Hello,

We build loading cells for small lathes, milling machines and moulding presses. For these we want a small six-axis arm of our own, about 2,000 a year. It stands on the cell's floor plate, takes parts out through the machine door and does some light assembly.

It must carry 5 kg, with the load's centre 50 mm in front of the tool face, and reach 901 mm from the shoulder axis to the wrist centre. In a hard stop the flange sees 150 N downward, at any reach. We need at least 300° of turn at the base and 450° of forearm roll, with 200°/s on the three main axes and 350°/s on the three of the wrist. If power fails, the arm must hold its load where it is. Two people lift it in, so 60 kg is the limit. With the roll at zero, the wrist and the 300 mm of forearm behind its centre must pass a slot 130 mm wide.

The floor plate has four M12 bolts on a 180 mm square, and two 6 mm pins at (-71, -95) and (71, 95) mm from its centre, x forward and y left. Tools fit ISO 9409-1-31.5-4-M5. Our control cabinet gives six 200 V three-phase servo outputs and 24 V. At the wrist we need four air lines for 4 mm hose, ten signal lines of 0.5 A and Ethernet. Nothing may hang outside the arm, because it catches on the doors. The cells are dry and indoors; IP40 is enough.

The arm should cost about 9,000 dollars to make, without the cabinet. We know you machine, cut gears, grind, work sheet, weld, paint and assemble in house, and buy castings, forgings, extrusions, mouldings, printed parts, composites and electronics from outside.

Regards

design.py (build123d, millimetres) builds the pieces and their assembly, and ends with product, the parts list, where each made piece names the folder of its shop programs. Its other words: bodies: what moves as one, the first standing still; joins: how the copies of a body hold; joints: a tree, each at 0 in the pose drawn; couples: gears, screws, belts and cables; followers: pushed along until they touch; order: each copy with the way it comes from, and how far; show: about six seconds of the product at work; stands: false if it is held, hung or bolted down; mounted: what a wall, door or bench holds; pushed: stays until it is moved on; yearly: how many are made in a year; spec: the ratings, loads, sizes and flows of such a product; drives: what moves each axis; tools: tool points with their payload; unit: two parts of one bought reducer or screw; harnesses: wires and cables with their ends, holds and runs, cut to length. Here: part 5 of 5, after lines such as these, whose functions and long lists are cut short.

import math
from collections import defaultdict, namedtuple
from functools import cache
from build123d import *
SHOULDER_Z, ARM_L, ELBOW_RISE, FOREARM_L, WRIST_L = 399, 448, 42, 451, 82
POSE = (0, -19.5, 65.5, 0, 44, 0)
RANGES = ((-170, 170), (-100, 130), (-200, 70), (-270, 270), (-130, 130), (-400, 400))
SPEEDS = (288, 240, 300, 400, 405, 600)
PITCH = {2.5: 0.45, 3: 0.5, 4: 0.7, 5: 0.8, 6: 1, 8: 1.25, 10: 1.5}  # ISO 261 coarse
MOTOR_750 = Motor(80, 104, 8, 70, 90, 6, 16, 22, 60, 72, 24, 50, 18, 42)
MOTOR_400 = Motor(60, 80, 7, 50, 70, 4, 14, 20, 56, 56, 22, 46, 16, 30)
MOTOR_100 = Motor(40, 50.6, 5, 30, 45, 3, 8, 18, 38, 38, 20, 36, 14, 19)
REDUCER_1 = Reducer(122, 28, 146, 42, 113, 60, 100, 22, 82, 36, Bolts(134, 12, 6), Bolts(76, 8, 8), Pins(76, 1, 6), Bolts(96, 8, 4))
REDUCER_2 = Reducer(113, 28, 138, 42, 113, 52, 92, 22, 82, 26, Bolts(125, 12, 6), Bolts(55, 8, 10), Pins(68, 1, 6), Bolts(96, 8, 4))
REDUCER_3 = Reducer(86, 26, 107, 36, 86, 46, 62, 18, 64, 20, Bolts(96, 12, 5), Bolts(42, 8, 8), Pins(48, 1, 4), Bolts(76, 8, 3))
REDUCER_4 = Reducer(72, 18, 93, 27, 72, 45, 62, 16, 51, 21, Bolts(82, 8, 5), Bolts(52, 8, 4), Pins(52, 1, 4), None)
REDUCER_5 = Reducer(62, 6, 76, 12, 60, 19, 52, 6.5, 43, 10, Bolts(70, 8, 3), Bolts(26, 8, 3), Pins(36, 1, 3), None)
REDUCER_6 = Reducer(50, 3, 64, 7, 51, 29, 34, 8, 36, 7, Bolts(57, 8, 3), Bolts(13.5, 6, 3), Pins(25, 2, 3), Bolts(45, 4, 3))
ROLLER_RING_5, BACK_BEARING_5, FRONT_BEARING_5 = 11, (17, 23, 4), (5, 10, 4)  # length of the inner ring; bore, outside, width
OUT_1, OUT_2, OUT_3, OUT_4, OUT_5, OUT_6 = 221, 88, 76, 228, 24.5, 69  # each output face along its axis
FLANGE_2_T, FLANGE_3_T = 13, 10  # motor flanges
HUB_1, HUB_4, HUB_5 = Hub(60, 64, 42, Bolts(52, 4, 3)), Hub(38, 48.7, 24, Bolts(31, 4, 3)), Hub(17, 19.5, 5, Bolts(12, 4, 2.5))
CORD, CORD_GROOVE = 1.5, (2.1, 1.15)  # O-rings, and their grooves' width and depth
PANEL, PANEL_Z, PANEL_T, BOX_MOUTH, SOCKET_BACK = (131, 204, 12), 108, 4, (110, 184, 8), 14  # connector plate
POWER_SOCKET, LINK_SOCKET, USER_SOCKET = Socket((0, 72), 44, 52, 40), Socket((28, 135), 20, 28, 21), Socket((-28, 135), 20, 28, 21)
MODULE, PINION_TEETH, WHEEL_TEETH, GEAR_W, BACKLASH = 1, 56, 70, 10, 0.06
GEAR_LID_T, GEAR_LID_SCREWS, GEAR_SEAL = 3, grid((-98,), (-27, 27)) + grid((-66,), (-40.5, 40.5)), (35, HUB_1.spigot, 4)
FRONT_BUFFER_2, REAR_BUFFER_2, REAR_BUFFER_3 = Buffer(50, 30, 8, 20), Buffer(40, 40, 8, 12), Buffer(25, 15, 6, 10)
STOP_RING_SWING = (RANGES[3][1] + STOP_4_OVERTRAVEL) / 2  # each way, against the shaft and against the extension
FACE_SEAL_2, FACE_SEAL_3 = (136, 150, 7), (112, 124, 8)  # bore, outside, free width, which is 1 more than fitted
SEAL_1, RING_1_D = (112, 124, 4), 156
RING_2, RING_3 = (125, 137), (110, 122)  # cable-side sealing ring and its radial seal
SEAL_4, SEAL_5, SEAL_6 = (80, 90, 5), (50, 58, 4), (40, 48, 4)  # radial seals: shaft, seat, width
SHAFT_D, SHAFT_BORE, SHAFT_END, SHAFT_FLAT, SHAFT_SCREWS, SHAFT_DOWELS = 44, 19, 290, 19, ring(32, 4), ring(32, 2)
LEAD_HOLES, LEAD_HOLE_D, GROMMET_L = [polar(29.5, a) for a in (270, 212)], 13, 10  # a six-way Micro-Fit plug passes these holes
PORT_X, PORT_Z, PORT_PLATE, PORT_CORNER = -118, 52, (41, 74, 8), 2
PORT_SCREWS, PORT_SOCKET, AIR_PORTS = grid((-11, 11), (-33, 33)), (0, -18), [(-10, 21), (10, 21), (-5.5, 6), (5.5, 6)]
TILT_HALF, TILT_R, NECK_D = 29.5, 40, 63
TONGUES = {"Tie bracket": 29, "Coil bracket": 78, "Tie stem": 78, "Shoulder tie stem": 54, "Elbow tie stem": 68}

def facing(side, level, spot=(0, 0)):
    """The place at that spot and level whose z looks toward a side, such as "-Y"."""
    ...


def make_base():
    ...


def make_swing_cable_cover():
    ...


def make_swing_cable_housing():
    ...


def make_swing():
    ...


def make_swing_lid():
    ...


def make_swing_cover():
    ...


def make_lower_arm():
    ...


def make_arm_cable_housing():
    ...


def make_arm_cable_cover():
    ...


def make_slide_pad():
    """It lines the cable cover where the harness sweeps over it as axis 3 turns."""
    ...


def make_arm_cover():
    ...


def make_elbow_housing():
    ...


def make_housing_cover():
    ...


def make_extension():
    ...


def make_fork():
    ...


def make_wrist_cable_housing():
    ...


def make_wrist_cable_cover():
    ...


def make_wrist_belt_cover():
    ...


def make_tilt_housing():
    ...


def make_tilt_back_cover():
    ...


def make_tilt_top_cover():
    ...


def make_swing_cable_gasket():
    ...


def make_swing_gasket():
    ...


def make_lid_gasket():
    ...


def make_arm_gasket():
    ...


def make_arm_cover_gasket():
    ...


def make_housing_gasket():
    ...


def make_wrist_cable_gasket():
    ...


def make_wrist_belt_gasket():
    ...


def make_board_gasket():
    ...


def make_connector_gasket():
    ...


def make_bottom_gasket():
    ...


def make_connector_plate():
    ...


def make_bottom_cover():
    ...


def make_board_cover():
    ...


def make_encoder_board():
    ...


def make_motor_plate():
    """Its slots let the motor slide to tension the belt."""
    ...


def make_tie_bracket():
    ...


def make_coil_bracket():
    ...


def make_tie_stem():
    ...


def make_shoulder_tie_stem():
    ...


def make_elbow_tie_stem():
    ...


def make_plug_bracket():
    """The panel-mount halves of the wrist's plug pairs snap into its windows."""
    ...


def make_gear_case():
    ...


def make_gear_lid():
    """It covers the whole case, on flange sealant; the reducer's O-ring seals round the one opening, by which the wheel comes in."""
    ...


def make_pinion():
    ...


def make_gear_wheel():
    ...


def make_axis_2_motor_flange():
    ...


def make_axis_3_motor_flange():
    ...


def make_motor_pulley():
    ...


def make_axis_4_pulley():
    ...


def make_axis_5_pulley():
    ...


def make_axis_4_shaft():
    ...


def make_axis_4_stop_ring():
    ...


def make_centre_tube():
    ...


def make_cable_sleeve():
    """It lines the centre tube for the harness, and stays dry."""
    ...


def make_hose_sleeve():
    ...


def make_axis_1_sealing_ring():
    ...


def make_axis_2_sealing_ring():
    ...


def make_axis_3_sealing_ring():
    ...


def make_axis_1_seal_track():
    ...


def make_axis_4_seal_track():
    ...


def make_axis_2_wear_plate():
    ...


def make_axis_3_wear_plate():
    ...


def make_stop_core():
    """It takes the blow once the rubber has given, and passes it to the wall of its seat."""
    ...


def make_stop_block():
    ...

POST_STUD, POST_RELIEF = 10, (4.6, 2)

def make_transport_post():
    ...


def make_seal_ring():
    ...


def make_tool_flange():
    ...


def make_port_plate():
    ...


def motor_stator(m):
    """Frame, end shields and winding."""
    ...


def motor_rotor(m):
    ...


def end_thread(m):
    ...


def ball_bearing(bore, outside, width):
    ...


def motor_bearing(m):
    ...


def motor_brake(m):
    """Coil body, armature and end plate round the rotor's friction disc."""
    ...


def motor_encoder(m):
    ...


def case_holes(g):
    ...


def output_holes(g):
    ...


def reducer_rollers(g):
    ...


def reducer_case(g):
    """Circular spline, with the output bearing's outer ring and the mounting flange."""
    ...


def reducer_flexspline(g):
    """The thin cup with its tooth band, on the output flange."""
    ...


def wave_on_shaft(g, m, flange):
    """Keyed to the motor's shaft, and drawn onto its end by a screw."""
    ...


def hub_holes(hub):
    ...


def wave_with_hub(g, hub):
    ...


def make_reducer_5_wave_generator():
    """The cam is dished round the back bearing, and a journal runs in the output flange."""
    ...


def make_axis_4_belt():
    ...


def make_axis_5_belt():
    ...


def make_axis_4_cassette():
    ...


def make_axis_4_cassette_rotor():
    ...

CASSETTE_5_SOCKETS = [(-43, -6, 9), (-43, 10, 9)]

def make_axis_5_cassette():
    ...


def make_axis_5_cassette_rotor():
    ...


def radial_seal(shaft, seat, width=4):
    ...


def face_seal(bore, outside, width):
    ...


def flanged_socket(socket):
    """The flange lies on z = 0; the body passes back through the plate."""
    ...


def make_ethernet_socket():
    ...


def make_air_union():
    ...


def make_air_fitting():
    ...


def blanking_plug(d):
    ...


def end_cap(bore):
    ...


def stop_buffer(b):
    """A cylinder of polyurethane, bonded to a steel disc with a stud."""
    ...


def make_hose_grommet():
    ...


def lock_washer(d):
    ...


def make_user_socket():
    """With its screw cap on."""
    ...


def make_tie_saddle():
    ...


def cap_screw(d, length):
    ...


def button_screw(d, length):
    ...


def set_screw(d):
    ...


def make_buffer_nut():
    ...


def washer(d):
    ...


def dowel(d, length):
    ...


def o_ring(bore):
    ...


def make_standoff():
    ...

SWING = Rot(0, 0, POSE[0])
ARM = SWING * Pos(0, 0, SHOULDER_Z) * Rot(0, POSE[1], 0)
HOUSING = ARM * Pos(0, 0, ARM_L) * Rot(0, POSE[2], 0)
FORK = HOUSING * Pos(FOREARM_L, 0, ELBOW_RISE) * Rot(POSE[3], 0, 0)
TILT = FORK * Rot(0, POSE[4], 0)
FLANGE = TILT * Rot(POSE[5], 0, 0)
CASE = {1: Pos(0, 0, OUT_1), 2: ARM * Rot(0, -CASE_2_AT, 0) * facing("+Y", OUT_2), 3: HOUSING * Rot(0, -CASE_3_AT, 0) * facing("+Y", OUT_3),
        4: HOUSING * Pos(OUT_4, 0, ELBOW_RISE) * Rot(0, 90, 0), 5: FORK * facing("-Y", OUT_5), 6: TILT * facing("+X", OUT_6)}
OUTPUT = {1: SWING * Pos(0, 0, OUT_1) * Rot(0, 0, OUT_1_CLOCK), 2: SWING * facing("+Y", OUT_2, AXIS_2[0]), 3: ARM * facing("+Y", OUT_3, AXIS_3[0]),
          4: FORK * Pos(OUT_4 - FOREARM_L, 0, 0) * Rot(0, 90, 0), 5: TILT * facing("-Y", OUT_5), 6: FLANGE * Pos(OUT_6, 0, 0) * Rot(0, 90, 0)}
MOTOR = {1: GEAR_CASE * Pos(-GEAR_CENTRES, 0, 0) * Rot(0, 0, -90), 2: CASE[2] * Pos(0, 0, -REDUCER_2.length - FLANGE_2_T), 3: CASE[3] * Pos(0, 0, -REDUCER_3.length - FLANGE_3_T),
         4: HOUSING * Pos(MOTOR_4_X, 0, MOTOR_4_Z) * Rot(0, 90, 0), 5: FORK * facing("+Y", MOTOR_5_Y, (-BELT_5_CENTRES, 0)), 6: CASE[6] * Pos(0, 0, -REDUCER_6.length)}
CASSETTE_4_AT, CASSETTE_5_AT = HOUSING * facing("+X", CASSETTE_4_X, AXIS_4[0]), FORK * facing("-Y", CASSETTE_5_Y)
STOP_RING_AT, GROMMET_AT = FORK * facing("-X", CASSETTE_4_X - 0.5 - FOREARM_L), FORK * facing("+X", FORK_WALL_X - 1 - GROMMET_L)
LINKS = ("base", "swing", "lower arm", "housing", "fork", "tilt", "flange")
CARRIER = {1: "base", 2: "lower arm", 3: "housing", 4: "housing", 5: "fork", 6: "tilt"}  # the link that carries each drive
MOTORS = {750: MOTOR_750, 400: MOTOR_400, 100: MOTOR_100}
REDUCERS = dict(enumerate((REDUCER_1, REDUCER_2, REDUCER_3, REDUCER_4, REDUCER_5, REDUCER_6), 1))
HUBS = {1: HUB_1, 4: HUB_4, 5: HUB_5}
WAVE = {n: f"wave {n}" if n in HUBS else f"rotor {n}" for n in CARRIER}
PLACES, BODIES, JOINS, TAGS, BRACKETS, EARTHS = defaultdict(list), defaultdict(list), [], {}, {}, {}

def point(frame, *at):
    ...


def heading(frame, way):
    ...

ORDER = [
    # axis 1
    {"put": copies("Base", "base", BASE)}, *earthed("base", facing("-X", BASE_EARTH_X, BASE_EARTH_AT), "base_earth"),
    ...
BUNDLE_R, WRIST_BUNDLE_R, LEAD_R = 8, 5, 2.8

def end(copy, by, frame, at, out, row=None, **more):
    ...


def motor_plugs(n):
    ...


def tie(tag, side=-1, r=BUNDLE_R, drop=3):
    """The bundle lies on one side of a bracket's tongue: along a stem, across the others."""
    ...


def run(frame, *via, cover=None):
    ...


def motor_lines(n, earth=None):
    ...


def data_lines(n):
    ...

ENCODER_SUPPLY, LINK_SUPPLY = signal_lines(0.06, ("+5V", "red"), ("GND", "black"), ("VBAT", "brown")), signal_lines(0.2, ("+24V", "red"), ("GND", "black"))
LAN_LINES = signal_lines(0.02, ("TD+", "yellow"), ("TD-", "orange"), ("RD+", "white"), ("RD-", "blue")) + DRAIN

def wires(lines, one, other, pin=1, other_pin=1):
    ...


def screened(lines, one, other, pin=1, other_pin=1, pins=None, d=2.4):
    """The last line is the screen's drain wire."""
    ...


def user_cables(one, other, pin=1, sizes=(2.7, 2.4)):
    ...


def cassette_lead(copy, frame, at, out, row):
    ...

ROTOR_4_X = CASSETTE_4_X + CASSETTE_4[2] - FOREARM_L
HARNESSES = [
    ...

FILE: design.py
    {"name": "Fork signal", "after": "Axis 5 cassette-1",
     "ends": {"lead": cassette_lead("Axis 4 cassette rotor-1", FORK, (ROTOR_4_X, *LEAD_HOLES[1]), "+X", "+Z"), "e5": motor_plugs(5)[1],
              "cassette": end("Axis 5 cassette-1", "JST GH 6", CASSETTE_5_AT, CASSETTE_5_SOCKETS[1], "-X", "+Y", keyed="by a numbered sleeve"),
              "user": end("Port plate-1", "M17 17", FORK, (PORT_X, PORT_SOCKET[1], PORT_Z - 2), "-Z", drawn="User socket-1", fitted_in_place=True)},
     "holds": {"fork": {**tie("fork", -1, LEAD_R), "along": heading(FORK, (1, -1, 0))}},
     "runs": [run(FORK, *via, cover="twisted") for via in (["lead", 40, "fork"], ["lead", 122, "user"], ["fork", 72, (-110, -48, -2), "e5"], ["fork", 100, (-110, -48, 8), (-80, -48, 15), "cassette"])],
     "wires": wires(ENCODER_SUPPLY, "lead", "e5") + wires(ENCODER_SUPPLY, "lead", "cassette", 7),
     "cables": [screened(data_lines(5), "lead", "e5", 4, 4, d=1.5), screened(data_lines(6), "lead", "cassette", 10, 4, d=1.5),
                *user_cables("lead", "user", 13), screened(LAN_LINES, "lead", "user", 25, 13)]},
    *({"name": f"Tilt {kind}", "after": "Axis 5 cassette-1",
       "ends": {"lead": cassette_lead("Axis 5 cassette rotor-1", TILT, (-6, 3 - TILT_HALF, 11 * hand), (-1, 1, 0), "+Z"), "motor": plug},
       "runs": [run(TILT, "lead", 60, (-28, -20, 10 * hand), (-37, -11, 7 * hand), (-43, -5, 6 * hand), "motor", cover="twisted")], "wires": wires(lines, "lead", "motor")}
      for kind, hand, plug, lines in zip(("power", "signal"), (1, -1), motor_plugs(6), (motor_lines(6), ENCODER_SUPPLY + data_lines(6)))),
]


def placed(piece, shape):
    return [place * shape for place in PLACES[piece]]


if __name__ == "__main__":
    assembly = Compound(children=[
        *placed("Base", make_base()),  # Base
        *placed("Earth lock washer", lock_washer(4)),  # Earth lock washer
        *placed("Earth lock washer M3", lock_washer(3)),  # Earth lock washer M3
        *placed("Gear wheel", make_gear_wheel()),  # Gear wheel
        *placed("Gear case", make_gear_case()),  # Gear case
        *placed("Oil plug", blanking_plug(6)),  # Oil plug
        *placed("Pinion", make_pinion()),  # Pinion
        *placed("Gear lid", make_gear_lid()),  # Gear lid
        *placed("Stop core", make_stop_core()),  # Stop core
        *placed("Stop block", make_stop_block()),  # Stop block
        *placed("Axis 1 sealing ring", make_axis_1_sealing_ring()),  # Axis 1 sealing ring
        *placed("Swing", make_swing()),  # Swing
        *placed("Axis 1 seal track", make_axis_1_seal_track()),  # Axis 1 seal track
        *placed("Centre tube", make_centre_tube()),  # Centre tube
        *placed("Axis 2 wear plate", make_axis_2_wear_plate()),  # Axis 2 wear plate
        *placed("Cable sleeve", make_cable_sleeve()),  # Cable sleeve
        *placed("Tie bracket", make_tie_bracket()),  # Tie bracket
        *placed("Lower arm", make_lower_arm()),  # Lower arm
        *placed("Axis 3 wear plate", make_axis_3_wear_plate()),  # Axis 3 wear plate
        *placed("Axis 2 motor flange", make_axis_2_motor_flange()),  # Axis 2 motor flange
        *placed("Axis 2 front buffer", stop_buffer(FRONT_BUFFER_2)),  # Axis 2 front buffer
        *placed("Axis 2 rear buffer", stop_buffer(REAR_BUFFER_2)),  # Axis 2 rear buffer
        *placed("Tie stem", make_tie_stem()),  # Tie stem
        *placed("Shoulder tie stem", make_shoulder_tie_stem()),  # Shoulder tie stem
        *placed("Elbow tie stem", make_elbow_tie_stem()),  # Elbow tie stem
        *placed("Coil bracket", make_coil_bracket()),  # Coil bracket
        *placed("Axis 2 sealing ring", make_axis_2_sealing_ring()),  # Axis 2 sealing ring
        *placed("Elbow housing", make_elbow_housing()),  # Elbow housing
        *placed("Plug bracket", make_plug_bracket()),  # Plug bracket
        *placed("Axis 3 motor flange", make_axis_3_motor_flange()),  # Axis 3 motor flange
        *placed("Axis 3 rear buffer", stop_buffer(REAR_BUFFER_3)),  # Axis 3 rear buffer
        *placed("Axis 3 sealing ring", make_axis_3_sealing_ring()),  # Axis 3 sealing ring
        *placed("Axis 4 pulley", make_axis_4_pulley()),  # Axis 4 pulley
        *placed("Axis 4 shaft", make_axis_4_shaft()),  # Axis 4 shaft
        *placed("Hose sleeve", make_hose_sleeve()),  # Hose sleeve
        *placed("Motor plate", make_motor_plate()),  # Motor plate
        *placed("Motor pulley", make_motor_pulley()),  # Motor pulley
        *placed("Axis 4 belt", make_axis_4_belt()),  # Axis 4 belt
        *placed("Extension", make_extension()),  # Extension
        *placed("Axis 4 stop ring", make_axis_4_stop_ring()),  # Axis 4 stop ring
        *placed("Axis 4 cassette", make_axis_4_cassette()),  # Axis 4 cassette
        *placed("Axis 4 cassette rotor", make_axis_4_cassette_rotor()),  # Axis 4 cassette rotor
        *placed("Fork", make_fork()),  # Fork
        *placed("Hose grommet", make_hose_grommet()),  # Hose grommet
        *placed("Axis 4 seal track", make_axis_4_seal_track()),  # Axis 4 seal track
        *placed("Tilt housing", make_tilt_housing()),  # Tilt housing
        *placed("Axis 5 pulley", make_axis_5_pulley()),  # Axis 5 pulley
        *placed("Seal ring", make_seal_ring()),  # Seal ring
        *placed("Tool flange", make_tool_flange()),  # Tool flange
        *placed("Axis 5 belt", make_axis_5_belt()),  # Axis 5 belt
        *placed("Swing cable housing", make_swing_cable_housing()),  # Swing cable housing
        *placed("Transport post", make_transport_post()),  # Transport post
        *placed("Arm cable housing", make_arm_cable_housing()),  # Arm cable housing
        *placed("Wrist cable housing", make_wrist_cable_housing()),  # Wrist cable housing
        *placed("Axis 5 cassette", make_axis_5_cassette()),  # Axis 5 cassette
        *placed("Axis 5 cassette rotor", make_axis_5_cassette_rotor()),  # Axis 5 cassette rotor
        *placed("Port plate", make_port_plate()),  # Port plate
        *placed("Air fitting", make_air_fitting()),  # Air fitting
        *placed("Air plug", blanking_plug(5)),  # Air plug
        *placed("User socket", make_user_socket()),  # User socket
        *placed("Connector gasket", make_connector_gasket()),  # Connector gasket
        *placed("Connector plate", make_connector_plate()),  # Connector plate
        *placed("Ethernet socket", make_ethernet_socket()),  # Ethernet socket
        *placed("Air union", make_air_union()),  # Air union
        *placed("Board gasket", make_board_gasket()),  # Board gasket
        *placed("Board cover", make_board_cover()),  # Board cover
        *placed("Standoff", make_standoff()),  # Standoff
        *placed("Encoder board", make_encoder_board()),  # Encoder board
        *placed("Lid gasket", make_lid_gasket()),  # Lid gasket
        *placed("Swing lid", make_swing_lid()),  # Swing lid
        *placed("Tilt top cover", make_tilt_top_cover()),  # Tilt top cover
        *placed("Tilt back cover", make_tilt_back_cover()),  # Tilt back cover
        *placed("Wrist belt cover", make_wrist_belt_cover()),  # Wrist belt cover
        *placed("Wrist belt gasket", make_wrist_belt_gasket()),  # Wrist belt gasket
        *placed("Wrist cable cover", make_wrist_cable_cover()),  # Wrist cable cover
        *placed("Wrist cable gasket", make_wrist_cable_gasket()),  # Wrist cable gasket
        *placed("Housing cover", make_housing_cover()),  # Housing cover
        *placed("Housing gasket", make_housing_gasket()),  # Housing gasket
        *placed("Tie saddle", make_tie_saddle()),  # Tie saddle
        *placed("Arm cover", make_arm_cover()),  # Arm cover
        *placed("Arm cover gasket", make_arm_cover_gasket()),  # Arm cover gasket
        *placed("Arm gasket", make_arm_gasket()),  # Arm gasket
        *placed("Slide pad", make_slide_pad()),  # Slide pad
        *placed("Arm cable cover", make_arm_cable_cover()),  # Arm cable cover
        *placed("Swing cover", make_swing_cover()),  # Swing cover
        *placed("Swing gasket", make_swing_gasket()),  # Swing gasket
        *placed("Swing cable cover", make_swing_cable_cover()),  # Swing cable cover
        *placed("Swing cable gasket", make_swing_cable_gasket()),  # Swing cable gasket
        *placed("Bottom gasket", make_bottom_gasket()),  # Bottom gasket
        *placed("Bottom cover", make_bottom_cover()),  # Bottom cover
        *placed("100 W bearing", motor_bearing(MOTOR_100)),  # 100 W bearing
        *placed("100 W brake", motor_brake(MOTOR_100)),  # 100 W brake
        *placed("100 W encoder", motor_encoder(MOTOR_100)),  # 100 W encoder
        *placed("100 W rotor", motor_rotor(MOTOR_100)),  # 100 W rotor
        *placed("100 W stator", motor_stator(MOTOR_100)),  # 100 W stator
        *placed("400 W bearing", motor_bearing(MOTOR_400)),  # 400 W bearing
        *placed("400 W brake", motor_brake(MOTOR_400)),  # 400 W brake
        *placed("400 W encoder", motor_encoder(MOTOR_400)),  # 400 W encoder
        *placed("400 W rotor", motor_rotor(MOTOR_400)),  # 400 W rotor
        *placed("400 W stator", motor_stator(MOTOR_400)),  # 400 W stator
        *placed("750 W bearing", motor_bearing(MOTOR_750)),  # 750 W bearing
        *placed("750 W brake", motor_brake(MOTOR_750)),  # 750 W brake
        *placed("750 W encoder", motor_encoder(MOTOR_750)),  # 750 W encoder
        *placed("750 W rotor", motor_rotor(MOTOR_750)),  # 750 W rotor
        *placed("750 W stator", motor_stator(MOTOR_750)),  # 750 W stator
        *placed("Reducer 1 case", reducer_case(REDUCER_1)),  # Reducer 1 case
        *placed("Reducer 1 crossed rollers", reducer_rollers(REDUCER_1)),  # Reducer 1 crossed rollers
        *placed("Reducer 1 flexspline", reducer_flexspline(REDUCER_1)),  # Reducer 1 flexspline
        *placed("Reducer 1 wave generator", wave_with_hub(REDUCER_1, HUB_1)),  # Reducer 1 wave generator
        *placed("Reducer 2 case", reducer_case(REDUCER_2)),  # Reducer 2 case
        *placed("Reducer 2 crossed rollers", reducer_rollers(REDUCER_2)),  # Reducer 2 crossed rollers
        *placed("Reducer 2 flexspline", reducer_flexspline(REDUCER_2)),  # Reducer 2 flexspline
        *placed("Reducer 2 wave generator", wave_on_shaft(REDUCER_2, MOTOR_750, FLANGE_2_T)),  # Reducer 2 wave generator
        *placed("Reducer 3 case", reducer_case(REDUCER_3)),  # Reducer 3 case
        *placed("Reducer 3 crossed rollers", reducer_rollers(REDUCER_3)),  # Reducer 3 crossed rollers
        *placed("Reducer 3 flexspline", reducer_flexspline(REDUCER_3)),  # Reducer 3 flexspline
        *placed("Reducer 3 wave generator", wave_on_shaft(REDUCER_3, MOTOR_400, FLANGE_3_T)),  # Reducer 3 wave generator
        *placed("Reducer 4 case", reducer_case(REDUCER_4)),  # Reducer 4 case
        *placed("Reducer 4 crossed rollers", reducer_rollers(REDUCER_4)),  # Reducer 4 crossed rollers
        *placed("Reducer 4 flexspline", reducer_flexspline(REDUCER_4)),  # Reducer 4 flexspline
        *placed("Reducer 4 wave generator", wave_with_hub(REDUCER_4, HUB_4)),  # Reducer 4 wave generator
        *placed("Reducer 5 case", reducer_case(REDUCER_5)),  # Reducer 5 case
        *placed("Reducer 5 crossed rollers", reducer_rollers(REDUCER_5)),  # Reducer 5 crossed rollers
        *placed("Reducer 5 flexspline", reducer_flexspline(REDUCER_5)),  # Reducer 5 flexspline
        *placed("Reducer 5 wave generator", make_reducer_5_wave_generator()),  # Reducer 5 wave generator
        *placed("Reducer 5 back bearing", ball_bearing(*BACK_BEARING_5)),  # Reducer 5 back bearing
        *placed("Reducer 5 front bearing", ball_bearing(*FRONT_BEARING_5)),  # Reducer 5 front bearing
        *placed("Reducer 6 case", reducer_case(REDUCER_6)),  # Reducer 6 case
        *placed("Reducer 6 crossed rollers", reducer_rollers(REDUCER_6)),  # Reducer 6 crossed rollers
        *placed("Reducer 6 flexspline", reducer_flexspline(REDUCER_6)),  # Reducer 6 flexspline
        *placed("Reducer 6 wave generator", wave_on_shaft(REDUCER_6, MOTOR_100, 0)),  # Reducer 6 wave generator
        *placed("Axis 1 seal", radial_seal(*SEAL_1)),  # Axis 1 seal
        *placed("Axis 2 face seal", face_seal(*FACE_SEAL_2)),  # Axis 2 face seal
        *placed("Axis 2 seal", radial_seal(*RING_2)),  # Axis 2 seal
        *placed("Axis 3 face seal", face_seal(*FACE_SEAL_3)),  # Axis 3 face seal
        *placed("Axis 3 seal", radial_seal(*RING_3)),  # Axis 3 seal
        *placed("Axis 4 seal", radial_seal(*SEAL_4)),  # Axis 4 seal
        *placed("Axis 5 seal", radial_seal(*SEAL_5)),  # Axis 5 seal
        *placed("Axis 6 seal", radial_seal(*SEAL_6)),  # Axis 6 seal
        *placed("End cap 10", end_cap(10)),  # End cap 10
        *placed("End cap 20", end_cap(20)),  # End cap 20
        *placed("End cap 26", end_cap(26)),  # End cap 26
        *placed("End cap 7", end_cap(7)),  # End cap 7
        *placed("Gear case seal", radial_seal(*GEAR_SEAL)),  # Gear case seal
        *placed("Gear wheel seal", radial_seal(*GEAR_SEAL)),  # Gear wheel seal
        *placed("O-ring 33", o_ring(33)),  # O-ring 33
        *placed("O-ring 36", o_ring(36)),  # O-ring 36
        *placed("O-ring 50", o_ring(50)),  # O-ring 50
        *placed("O-ring 66", o_ring(66)),  # O-ring 66
        *placed("O-ring 70", o_ring(70)),  # O-ring 70
        *placed("O-ring 85", o_ring(85)),  # O-ring 85
        *placed("Power socket", flanged_socket(POWER_SOCKET)),  # Power socket
        *placed("Signal socket", flanged_socket(LINK_SOCKET)),  # Signal socket
        *placed("Black screw M3x20", cap_screw(3, 20)),  # Black screw M3x20
        *placed("Black screw M4x16", cap_screw(4, 16)),  # Black screw M4x16
        *placed("Black screw M6x10", cap_screw(6, 10)),  # Black screw M6x10
        *placed("Black screw M10x10", cap_screw(10, 10)),  # Black screw M10x10
        *placed("Button screw M3x6", button_screw(3, 6)),  # Button screw M3x6
        *placed("Button screw M4x8", button_screw(4, 8)),  # Button screw M4x8
        *placed("Button screw M4x10", button_screw(4, 10)),  # Button screw M4x10
        *placed("Dowel 3x8", dowel(3, 8)),  # Dowel 3x8
        *placed("Dowel 4x12", dowel(4, 12)),  # Dowel 4x12
        *placed("Dowel 4x16", dowel(4, 16)),  # Dowel 4x16
        *placed("Dowel 5x16", dowel(5, 16)),  # Dowel 5x16
        *placed("Dowel 6x12", dowel(6, 12)),  # Dowel 6x12
        *placed("Earth screw M3x16", cap_screw(3, 16)),  # Earth screw M3x16
        *placed("Earth screw M4x6", cap_screw(4, 6)),  # Earth screw M4x6
        *placed("Nut M8", make_buffer_nut()),  # Nut M8
        *placed("Screw M10x25", cap_screw(10, 25)),  # Screw M10x25
        *placed("Screw M2.5x10", cap_screw(2.5, 10)),  # Screw M2.5x10
        *placed("Screw M2.5x12", cap_screw(2.5, 12)),  # Screw M2.5x12
        *placed("Screw M2.5x6", cap_screw(2.5, 6)),  # Screw M2.5x6
        *placed("Screw M3x10", cap_screw(3, 10)),  # Screw M3x10
        *placed("Screw M3x12", cap_screw(3, 12)),  # Screw M3x12
        *placed("Screw M3x16", cap_screw(3, 16)),  # Screw M3x16
        *placed("Screw M3x6", cap_screw(3, 6)),  # Screw M3x6
        *placed("Screw M3x8", cap_screw(3, 8)),  # Screw M3x8
        *placed("Screw M4x10", cap_screw(4, 10)),  # Screw M4x10
        *placed("Screw M4x12", cap_screw(4, 12)),  # Screw M4x12
        *placed("Screw M4x16", cap_screw(4, 16)),  # Screw M4x16
        *placed("Screw M4x35", cap_screw(4, 35)),  # Screw M4x35
        *placed("Screw M5x12", cap_screw(5, 12)),  # Screw M5x12
        *placed("Screw M5x16", cap_screw(5, 16)),  # Screw M5x16
        *placed("Screw M5x20", cap_screw(5, 20)),  # Screw M5x20
        *placed("Screw M6x14", cap_screw(6, 14)),  # Screw M6x14
        *placed("Screw M6x20", cap_screw(6, 20)),  # Screw M6x20
        *placed("Screw M6x25", cap_screw(6, 25)),  # Screw M6x25
        *placed("Screw M6x30", cap_screw(6, 30)),  # Screw M6x30
        *placed("Screw M8x25", cap_screw(8, 25)),  # Screw M8x25
        *placed("Set screw M3x6", set_screw(3)),  # Set screw M3x6
        *placed("Set screw M4x6", set_screw(4)),  # Set screw M4x6
        *placed("Washer M10", washer(10)),  # Washer M10
        *placed("Washer M4", washer(4)),  # Washer M4
        *placed("Washer M5", washer(5)),  # Washer M5
        *placed("Washer M8", washer(8)),  # Washer M8
    ])


# ---------------------------------------------------------------- the product
def made(material, finish, *names, **more):
    return {name: {"folder": name.lower().replace(" ", "_"), "material": material, "finish": finish, **more} for name in names}


def bought(what, finish, grams, material="steel", tapped=(), male=None):
    threads = [{"male": False, "d": cut.size, "pitch": PITCH[cut.size], "from": point(facing(cut.side, cut.top, p)), "to": point(facing(cut.side, cut.floor, p))}
               for cut in tapped if cut.kind == "tap" for p in cut.spots]
    if male:
        threads.append({"male": True, "d": male[0], "pitch": male[1], "from": [0, 0, 0], "to": [0, 0, -male[2]]})
    return {"bought": what, "finish": finish, "material": material, "grams": grams, **({"threads": threads} if threads else {})}


def motor_pieces(watts, newton_metres, amps, holds, stator, rotor, bearing, brake, encoder):
    what = f"AC servo motor {watts} W 200 V {amps} A, {newton_metres} N m, 6000 rpm, built short to order, with oil seal, 24 V holding brake of {holds} N m and multi-turn absolute encoder"
    return {f"{watts} W stator": bought(what, "black paint", stator), f"{watts} W rotor": bought(what, "steel", rotor, tapped=[end_thread(MOTORS[watts])]),
            f"{watts} W bearing": bought(what, "steel", bearing), f"{watts} W brake": bought(what, "dark grey paint", brake), f"{watts} W encoder": bought(what, "black plastic", encoder, "PBT-GF30")}


def reducer_pieces(n, size, case, rollers, flexspline, wave, **bearings):
    what = f"strain wave reducer unit, {size}, {RATIO[n]}:1, with crossed roller output bearing" + " and input bearings" * (n in HUBS) + ", input sealed against oil" * (n == 1)
    return {f"Reducer {n} case": bought(what, "blackened steel", case, tapped=case_holes(REDUCERS[n])), f"Reducer {n} crossed rollers": bought(what, "steel", rollers),
            f"Reducer {n} flexspline": bought(what, "steel", flexspline, tapped=output_holes(REDUCERS[n])),
            f"Reducer {n} wave generator": bought(what, "steel", wave, tapped=hub_holes(HUBS[n]) if n in HUBS else ()),
            **{f"Reducer {n} {place} bearing": bought(what, "steel", grams) for place, grams in bearings.items()}}


def hinge(name, on, moves, frame, side, limits=None):
    return {"name": name, "type": "hinge", "on": on, "moves": moves, "at": point(frame), "axis": heading(frame, side), **({"range": limits} if limits else {})}


WHITE = "#f1f0ea paint"
RATIO = {1: 80, 2: 120, 3: 100, 4: 50, 5: 80, 6: 50}
TORQUE = {1: (153, 395), 2: (178, 459), 3: (87, 204), 4: (18, 53), 5: (15, 29), 6: (5.4, 18)}  # N m rated and peak: the lesser of reducer and geared motor
AXES = list(zip((SWING * Pos(0, 0, OUT_1), ARM, HOUSING, OUTPUT[4], TILT, OUTPUT[6]), ("+Z", "+Y", "+Y", "+Z", "+Y", "+Z")))
CYCLE = [
    ((-70, 25, 15, 0, 50, -70), 1.0), ((-70, 48, 17, 0, 25, -70), 0.5), ((-70, 25, 15, 0, 50, -70), 0.5), ((0, 10, -35, 90, -90, 180), 1.2),
    ((105, 35, -5, 0, 60, 340), 1.2), ((105, 55, 0, 0, 35, 340), 0.5), (POSE, 1.3)]

product = {
    "name": "Six-axis industrial robot arm, 5 kg, 901 mm reach",
    "yearly": 2000,
    "pieces": {
        **made("aluminium A356", WHITE, "Base", "Swing", "Swing cable housing", "Lower arm", "Arm cable housing", "Elbow housing", "Extension", "Fork", "Wrist cable housing", "Tilt housing"),
        **made("aluminium A356", "aluminium", "Gear case"),
        **made("aluminium A380", WHITE, "Swing cable cover", "Swing cover", "Swing lid", "Arm cable cover", "Housing cover", "Wrist cable cover", "Wrist belt cover"),
        **made("PC-ABS", "#f1f0ea plastic", "Tilt back cover", "Tilt top cover"),
        **made("rubber NBR", "light grey rubber", *(name for name in PLACES if name.endswith("gasket"))),
        **made("rubber NBR", "#c8321e rubber", "Stop block"),
        **made("aluminium 5052-H32", WHITE, "Connector plate", "Board cover", "Arm cover"),
        **made("steel DC01", "zinc steel", "Bottom cover", "Gear lid", "Motor plate"),
        **made("structural steel S355", "zinc steel", *TONGUES, "Plug bracket"),
        **made("stainless steel 304", "stainless steel", "Axis 2 wear plate", "Axis 3 wear plate"),
        **made("aluminium 6061-T6", "aluminium", "Port plate"),
        **made("aluminium 6061-T6", "#2f3238 paint", "Seal ring"),
        **made("alloy steel 42CrMo4", "steel", "Pinion", "Gear wheel"),  # cut from bar that comes tempered to 30 HRC; the teeth are induction-hardened
        **made("steel C45", "blackened steel", "Axis 2 motor flange", "Axis 3 motor flange", "Axis 4 shaft", "Axis 4 stop ring", "Tool flange"),
        **made("structural steel S355", "blackened steel", "Stop core"),
        **made("steel C45", "steel", "Centre tube"),
        **made("free-cutting steel 11SMnPb30", "zinc steel", "Transport post", threads=[{"male": True, "d": 6, "pitch": 1, "from": [0, 0, -2], "to": [0, 0, -POST_STUD]}]),
        **made("acetal (POM)", "black plastic", "Cable sleeve", "Hose sleeve"),
        **made("aluminium 6061-T6", "dark grey anodised aluminium", "Axis 1 sealing ring", "Axis 2 sealing ring", "Axis 3 sealing ring",
               "Axis 1 seal track", "Axis 4 seal track", "Motor pulley", "Axis 4 pulley", "Axis 5 pulley"),
        **made("PET", "white plastic", "Slide pad"),
        **made("FR4", "green", "Encoder board"),
        **motor_pieces(750, 2.39, 4, 3.2, 1850, 520, 40, 590, 60), **motor_pieces(400, 1.27, 2.6, 1.5, 1000, 280, 27, 320, 45), **motor_pieces(100, 0.32, 1, 0.32, 320, 80, 5, 140, 30),
        **reducer_pieces(1, "size 32 hollow, tilting moment 550 N m", 2750, 175, 1060, 770), **reducer_pieces(2, "size 32, tilting moment 440 N m", 2000, 135, 920, 600), **reducer_pieces(3, "size 25", 1070, 70, 350, 290),
        **reducer_pieces(4, "size 20 hollow", 760, 11, 335, 245), **reducer_pieces(5, "size 17 flat", 220, 16, 120, 45, back=4, front=1), **reducer_pieces(6, "size 14", 250, 5, 60, 50),
        "Axis 4 belt": bought("toothed belt HTD 213-3M-6", "black rubber", 4, "rubber"), "Axis 5 belt": bought("toothed belt HTD 264-3M-6", "black rubber", 5, "rubber"),
        # the cassettes, and the seals over 70 mm, are not stock sizes: their suppliers make them to order
        **{name: bought("clock-spring flexible circuit cassette, 12 power ways 600 V and 29 screened signal ways, 580 degrees, with leads", finish, grams, "PBT-GF30")
           for name, finish, grams in (("Axis 4 cassette", "black plastic", 90), ("Axis 4 cassette rotor", "#b87a28 plastic", 130))},
        **{name: bought("clock-spring flexible circuit cassette, 6 power ways 600 V and 6 screened signal ways, 300 degrees, with leads, earth bush and stainless seal sleeve", finish, grams, "PBT-GF30")
           for name, finish, grams in (("Axis 5 cassette", "black plastic", 22), ("Axis 5 cassette rotor", "#b87a28 plastic", 40))},
        **{f"Axis {n} face seal": bought(f"axial face seal NBR {size[0]}x{size[1]}x{size[2]}", "black rubber", 15, "rubber NBR") for n, size in enumerate((FACE_SEAL_2, FACE_SEAL_3), 2)},
        **{f"Axis {n} seal": bought("radial shaft seal NBR {}x{}x{}".format(*size), "black rubber", round(size[0] / 10), "rubber NBR")
           for n, size in enumerate((SEAL_1, (*RING_2, 4), (*RING_3, 4), SEAL_4, SEAL_5, SEAL_6), 1)},
        **{name: bought("radial shaft seal FKM {}x{}x{}".format(*GEAR_SEAL), "black rubber", 3, "rubber FKM") for name in ("Gear case seal", "Gear wheel seal")},
        **{name: bought(f"stop buffer, polyurethane 90 Shore A, {b.d}x{b.h}, with stud M{b.stud}x{b.stud_l}", "#f1f0ea plastic", grams, "TPU", male=(b.stud, PITCH[b.stud], b.stud_l))
           for name, b, grams in (("Axis 2 front buffer", FRONT_BUFFER_2, 115), ("Axis 2 rear buffer", REAR_BUFFER_2, 90), ("Axis 3 rear buffer", REAR_BUFFER_3, 17))},
        "Power socket": bought("circular flange socket, 42 pins, 500 V 10 A", "nickel", 110, "zinc"),
        "Signal socket": bought("circular flange socket, 12 pins, 60 V 3 A", "nickel", 28, "zinc"),
        "Ethernet socket": bought("M12 D-coded panel socket", "nickel", 18, "brass", male=(12, 1, SOCKET_BACK)),
        "User socket": bought("M17 circular panel socket, 17 pins, with screw cap", "#8a7c6c metal", 35, "brass", male=(16, 1, 7)),
        "Air union": bought("bulkhead push-in union M10x1 for 4 mm hose", "nickel", 14, "brass", male=(10, 1, SOCKET_BACK)),
        "Air fitting": bought("push-in fitting M5 for 4 mm hose", "nickel", 4, "brass", male=(5, 0.8, 3.5)),
        "Air plug": bought("blanking plug M5 with seal", "nickel", 2, "brass", male=(5, 0.8, 3.5)),
        "Oil plug": bought("blanking plug M6 with seal", "nickel", 2.5, "brass", male=(6, 1, 4.5)),
        "Hose grommet": bought(f"strain relief grommet NBR for four 4 mm hoses, {SHAFT_BORE} mm hole", "black rubber", 2.5, "rubber NBR"),
        **{name: {"bought": f"ORING {name.split()[-1]}x{CORD}", "material": "rubber NBR", "finish": "black rubber"} for name in PLACES if name.startswith("O-ring")},
        **{f"End cap {d}": bought(f"sealing end cap NBR {d}x4", "light grey rubber", round(d * d / 500, 1), "rubber NBR") for d in (7, 10, 20, 26)},
        "Earth lock washer": bought("serrated lock washer DIN 6798 A 4.3", "zinc steel", 0.1), "Earth lock washer M3": bought("serrated lock washer DIN 6798 A 3.2", "zinc steel", 0.05),
        "Tie saddle": bought("screw-down cable tie saddle", "black plastic", 1.5, "PA6"),
        **{name: {"bought": "ISO4762 " + name.split()[-1], "finish": "blackened steel" if "Black" in name else "zinc steel"} for name in PLACES if name.startswith(("Screw", "Black screw", "Earth screw"))},
        **{name: {"bought": "ISO7380 " + name.split()[-1], "finish": "zinc steel"} for name in PLACES if name.startswith("Button screw")},
        "Set screw M3x6": {"bought": "ISO4026 M3x6"}, "Set screw M4x6": {"bought": "ISO4026 M4x6"},
        "Washer M4": {"bought": "ISO7089 M4"}, "Washer M10": {"bought": "ISO7089 M10"}, "Nut M8": {"bought": "ISO4032 M8"},
        **{f"Washer M{d}": bought(f"small washer ISO 7092 {d}, 300 HV", "zinc steel", grams) for d, grams in ((5, 0.3), (8, 1.5))},
        "Standoff": {"bought": "STANDOFF M3x10"},
        **{f"Dowel {size}": {"bought": f"ISO2338 {size}"} for size in ("3x8", "4x12", "4x16", "6x12")}, "Dowel 5x16": {"bought": "ISO2338 5x16", "finish": "blackened steel"},
    },
    "bodies": dict(BODIES),
    "joins": [[f"{one}-1", f"{other}-1", "press"] for one, other in (
        ("Axis 1 sealing ring", "Base"), ("Axis 1 seal", "Axis 1 sealing ring"), ("Axis 2 face seal", "Reducer 2 case"), ("Axis 3 face seal", "Elbow housing"), ("Axis 2 sealing ring", "Lower arm"), ("Axis 3 sealing ring", "Elbow housing"),
        ("Axis 2 seal", "Swing cable housing"), ("Axis 3 seal", "Arm cable housing"), ("Axis 4 seal", "Extension"), ("Axis 5 seal", "Wrist cable housing"), ("Axis 6 seal", "Seal ring"),
        ("Gear case seal", "Gear case"))]
    + [["Dowel 5x16-1", "Tool flange-1", "press"]]  # a push fit, m6 in the standard's H7 hole
    + [["Slide pad-1", "Arm cable cover-1", "glue"]]  # its back has an elastic acrylic adhesive
    + [[f"Stop block-{k}", f"Stop core-{k}", "overmould"] for k in (1, 2)] + JOINS,
    "joints": [hinge(f"axis {k + 1}", LINKS[k], LINKS[k + 1], *AXES[k], [limit - POSE[k] for limit in RANGES[k]]) for k in range(6)]
    + [hinge(f"rotor {n}", CARRIER[n], f"rotor {n}", MOTOR[n], "+Z") for n in CARRIER] + [hinge(WAVE[n], CARRIER[n], WAVE[n], CASE[n], "+Z") for n in HUBS]
    + [hinge("stop ring", "fork", "stop ring", STOP_RING_AT, "+Z", [-STOP_RING_SWING, STOP_RING_SWING])],
    "followers": [{"joint": "stop ring", "between": ["Axis 4 stop ring-1", "Extension-1"], "pushed": True}],
    "couples": [{"follows": WAVE[n], "drive": f"axis {n}", "ratio": RATIO[n] * (1 if n in (2, 3, 5) else -1), "between": [f"Reducer {n} wave generator-1", f"Reducer {n} flexspline-1"], "unit": True} for n in CARRIER]
    + [{"follows": "rotor 1", "drive": "wave 1", "ratio": -WHEEL_TEETH / PINION_TEETH, "between": ["Pinion-1", "Gear wheel-1"]}]
    + [{"follows": f"rotor {n}", "drive": WAVE[n], "between": [TAGS[f"pulley {n}"], f"Axis {n} pulley-1"], "belt": f"Axis {n} belt-1"} for n in (4, 5)],
    "drives": [{"joint": f"axis {n}", "by": [TAGS[f"stator {n}"], TAGS[f"rotor {n}"]], "rated": TORQUE[n][0], "peak": TORQUE[n][1], "speed": SPEEDS[n - 1], "brake": True} for n in CARRIER],
    "tools": [{"on": "Tool flange-1", "at": point(FLANGE, WRIST_L, 0, 0), "payload_kg": 5}],
    "harnesses": HARNESSES,
    "order": ORDER,
    "show": [{"move": {f"axis {k + 1}": angle - POSE[k] for k, angle in enumerate(angles)}, "seconds": seconds} for angles, seconds in CYCLE],
    "stands": False,
    "mounted": ["Base-1"],
    "spec": {"grams": 54000, "ip": 40, "mates": [["Tool flange-1", "PCD 31.5"], ["Base-1", "holes 180"]],
             "loads": [{"on": "Tool flange-1", "newtons": 150, "way": [0, 0, -1], "at": point(FLANGE, WRIST_L, 0, 0)}]},  # the payload at three times gravity
}
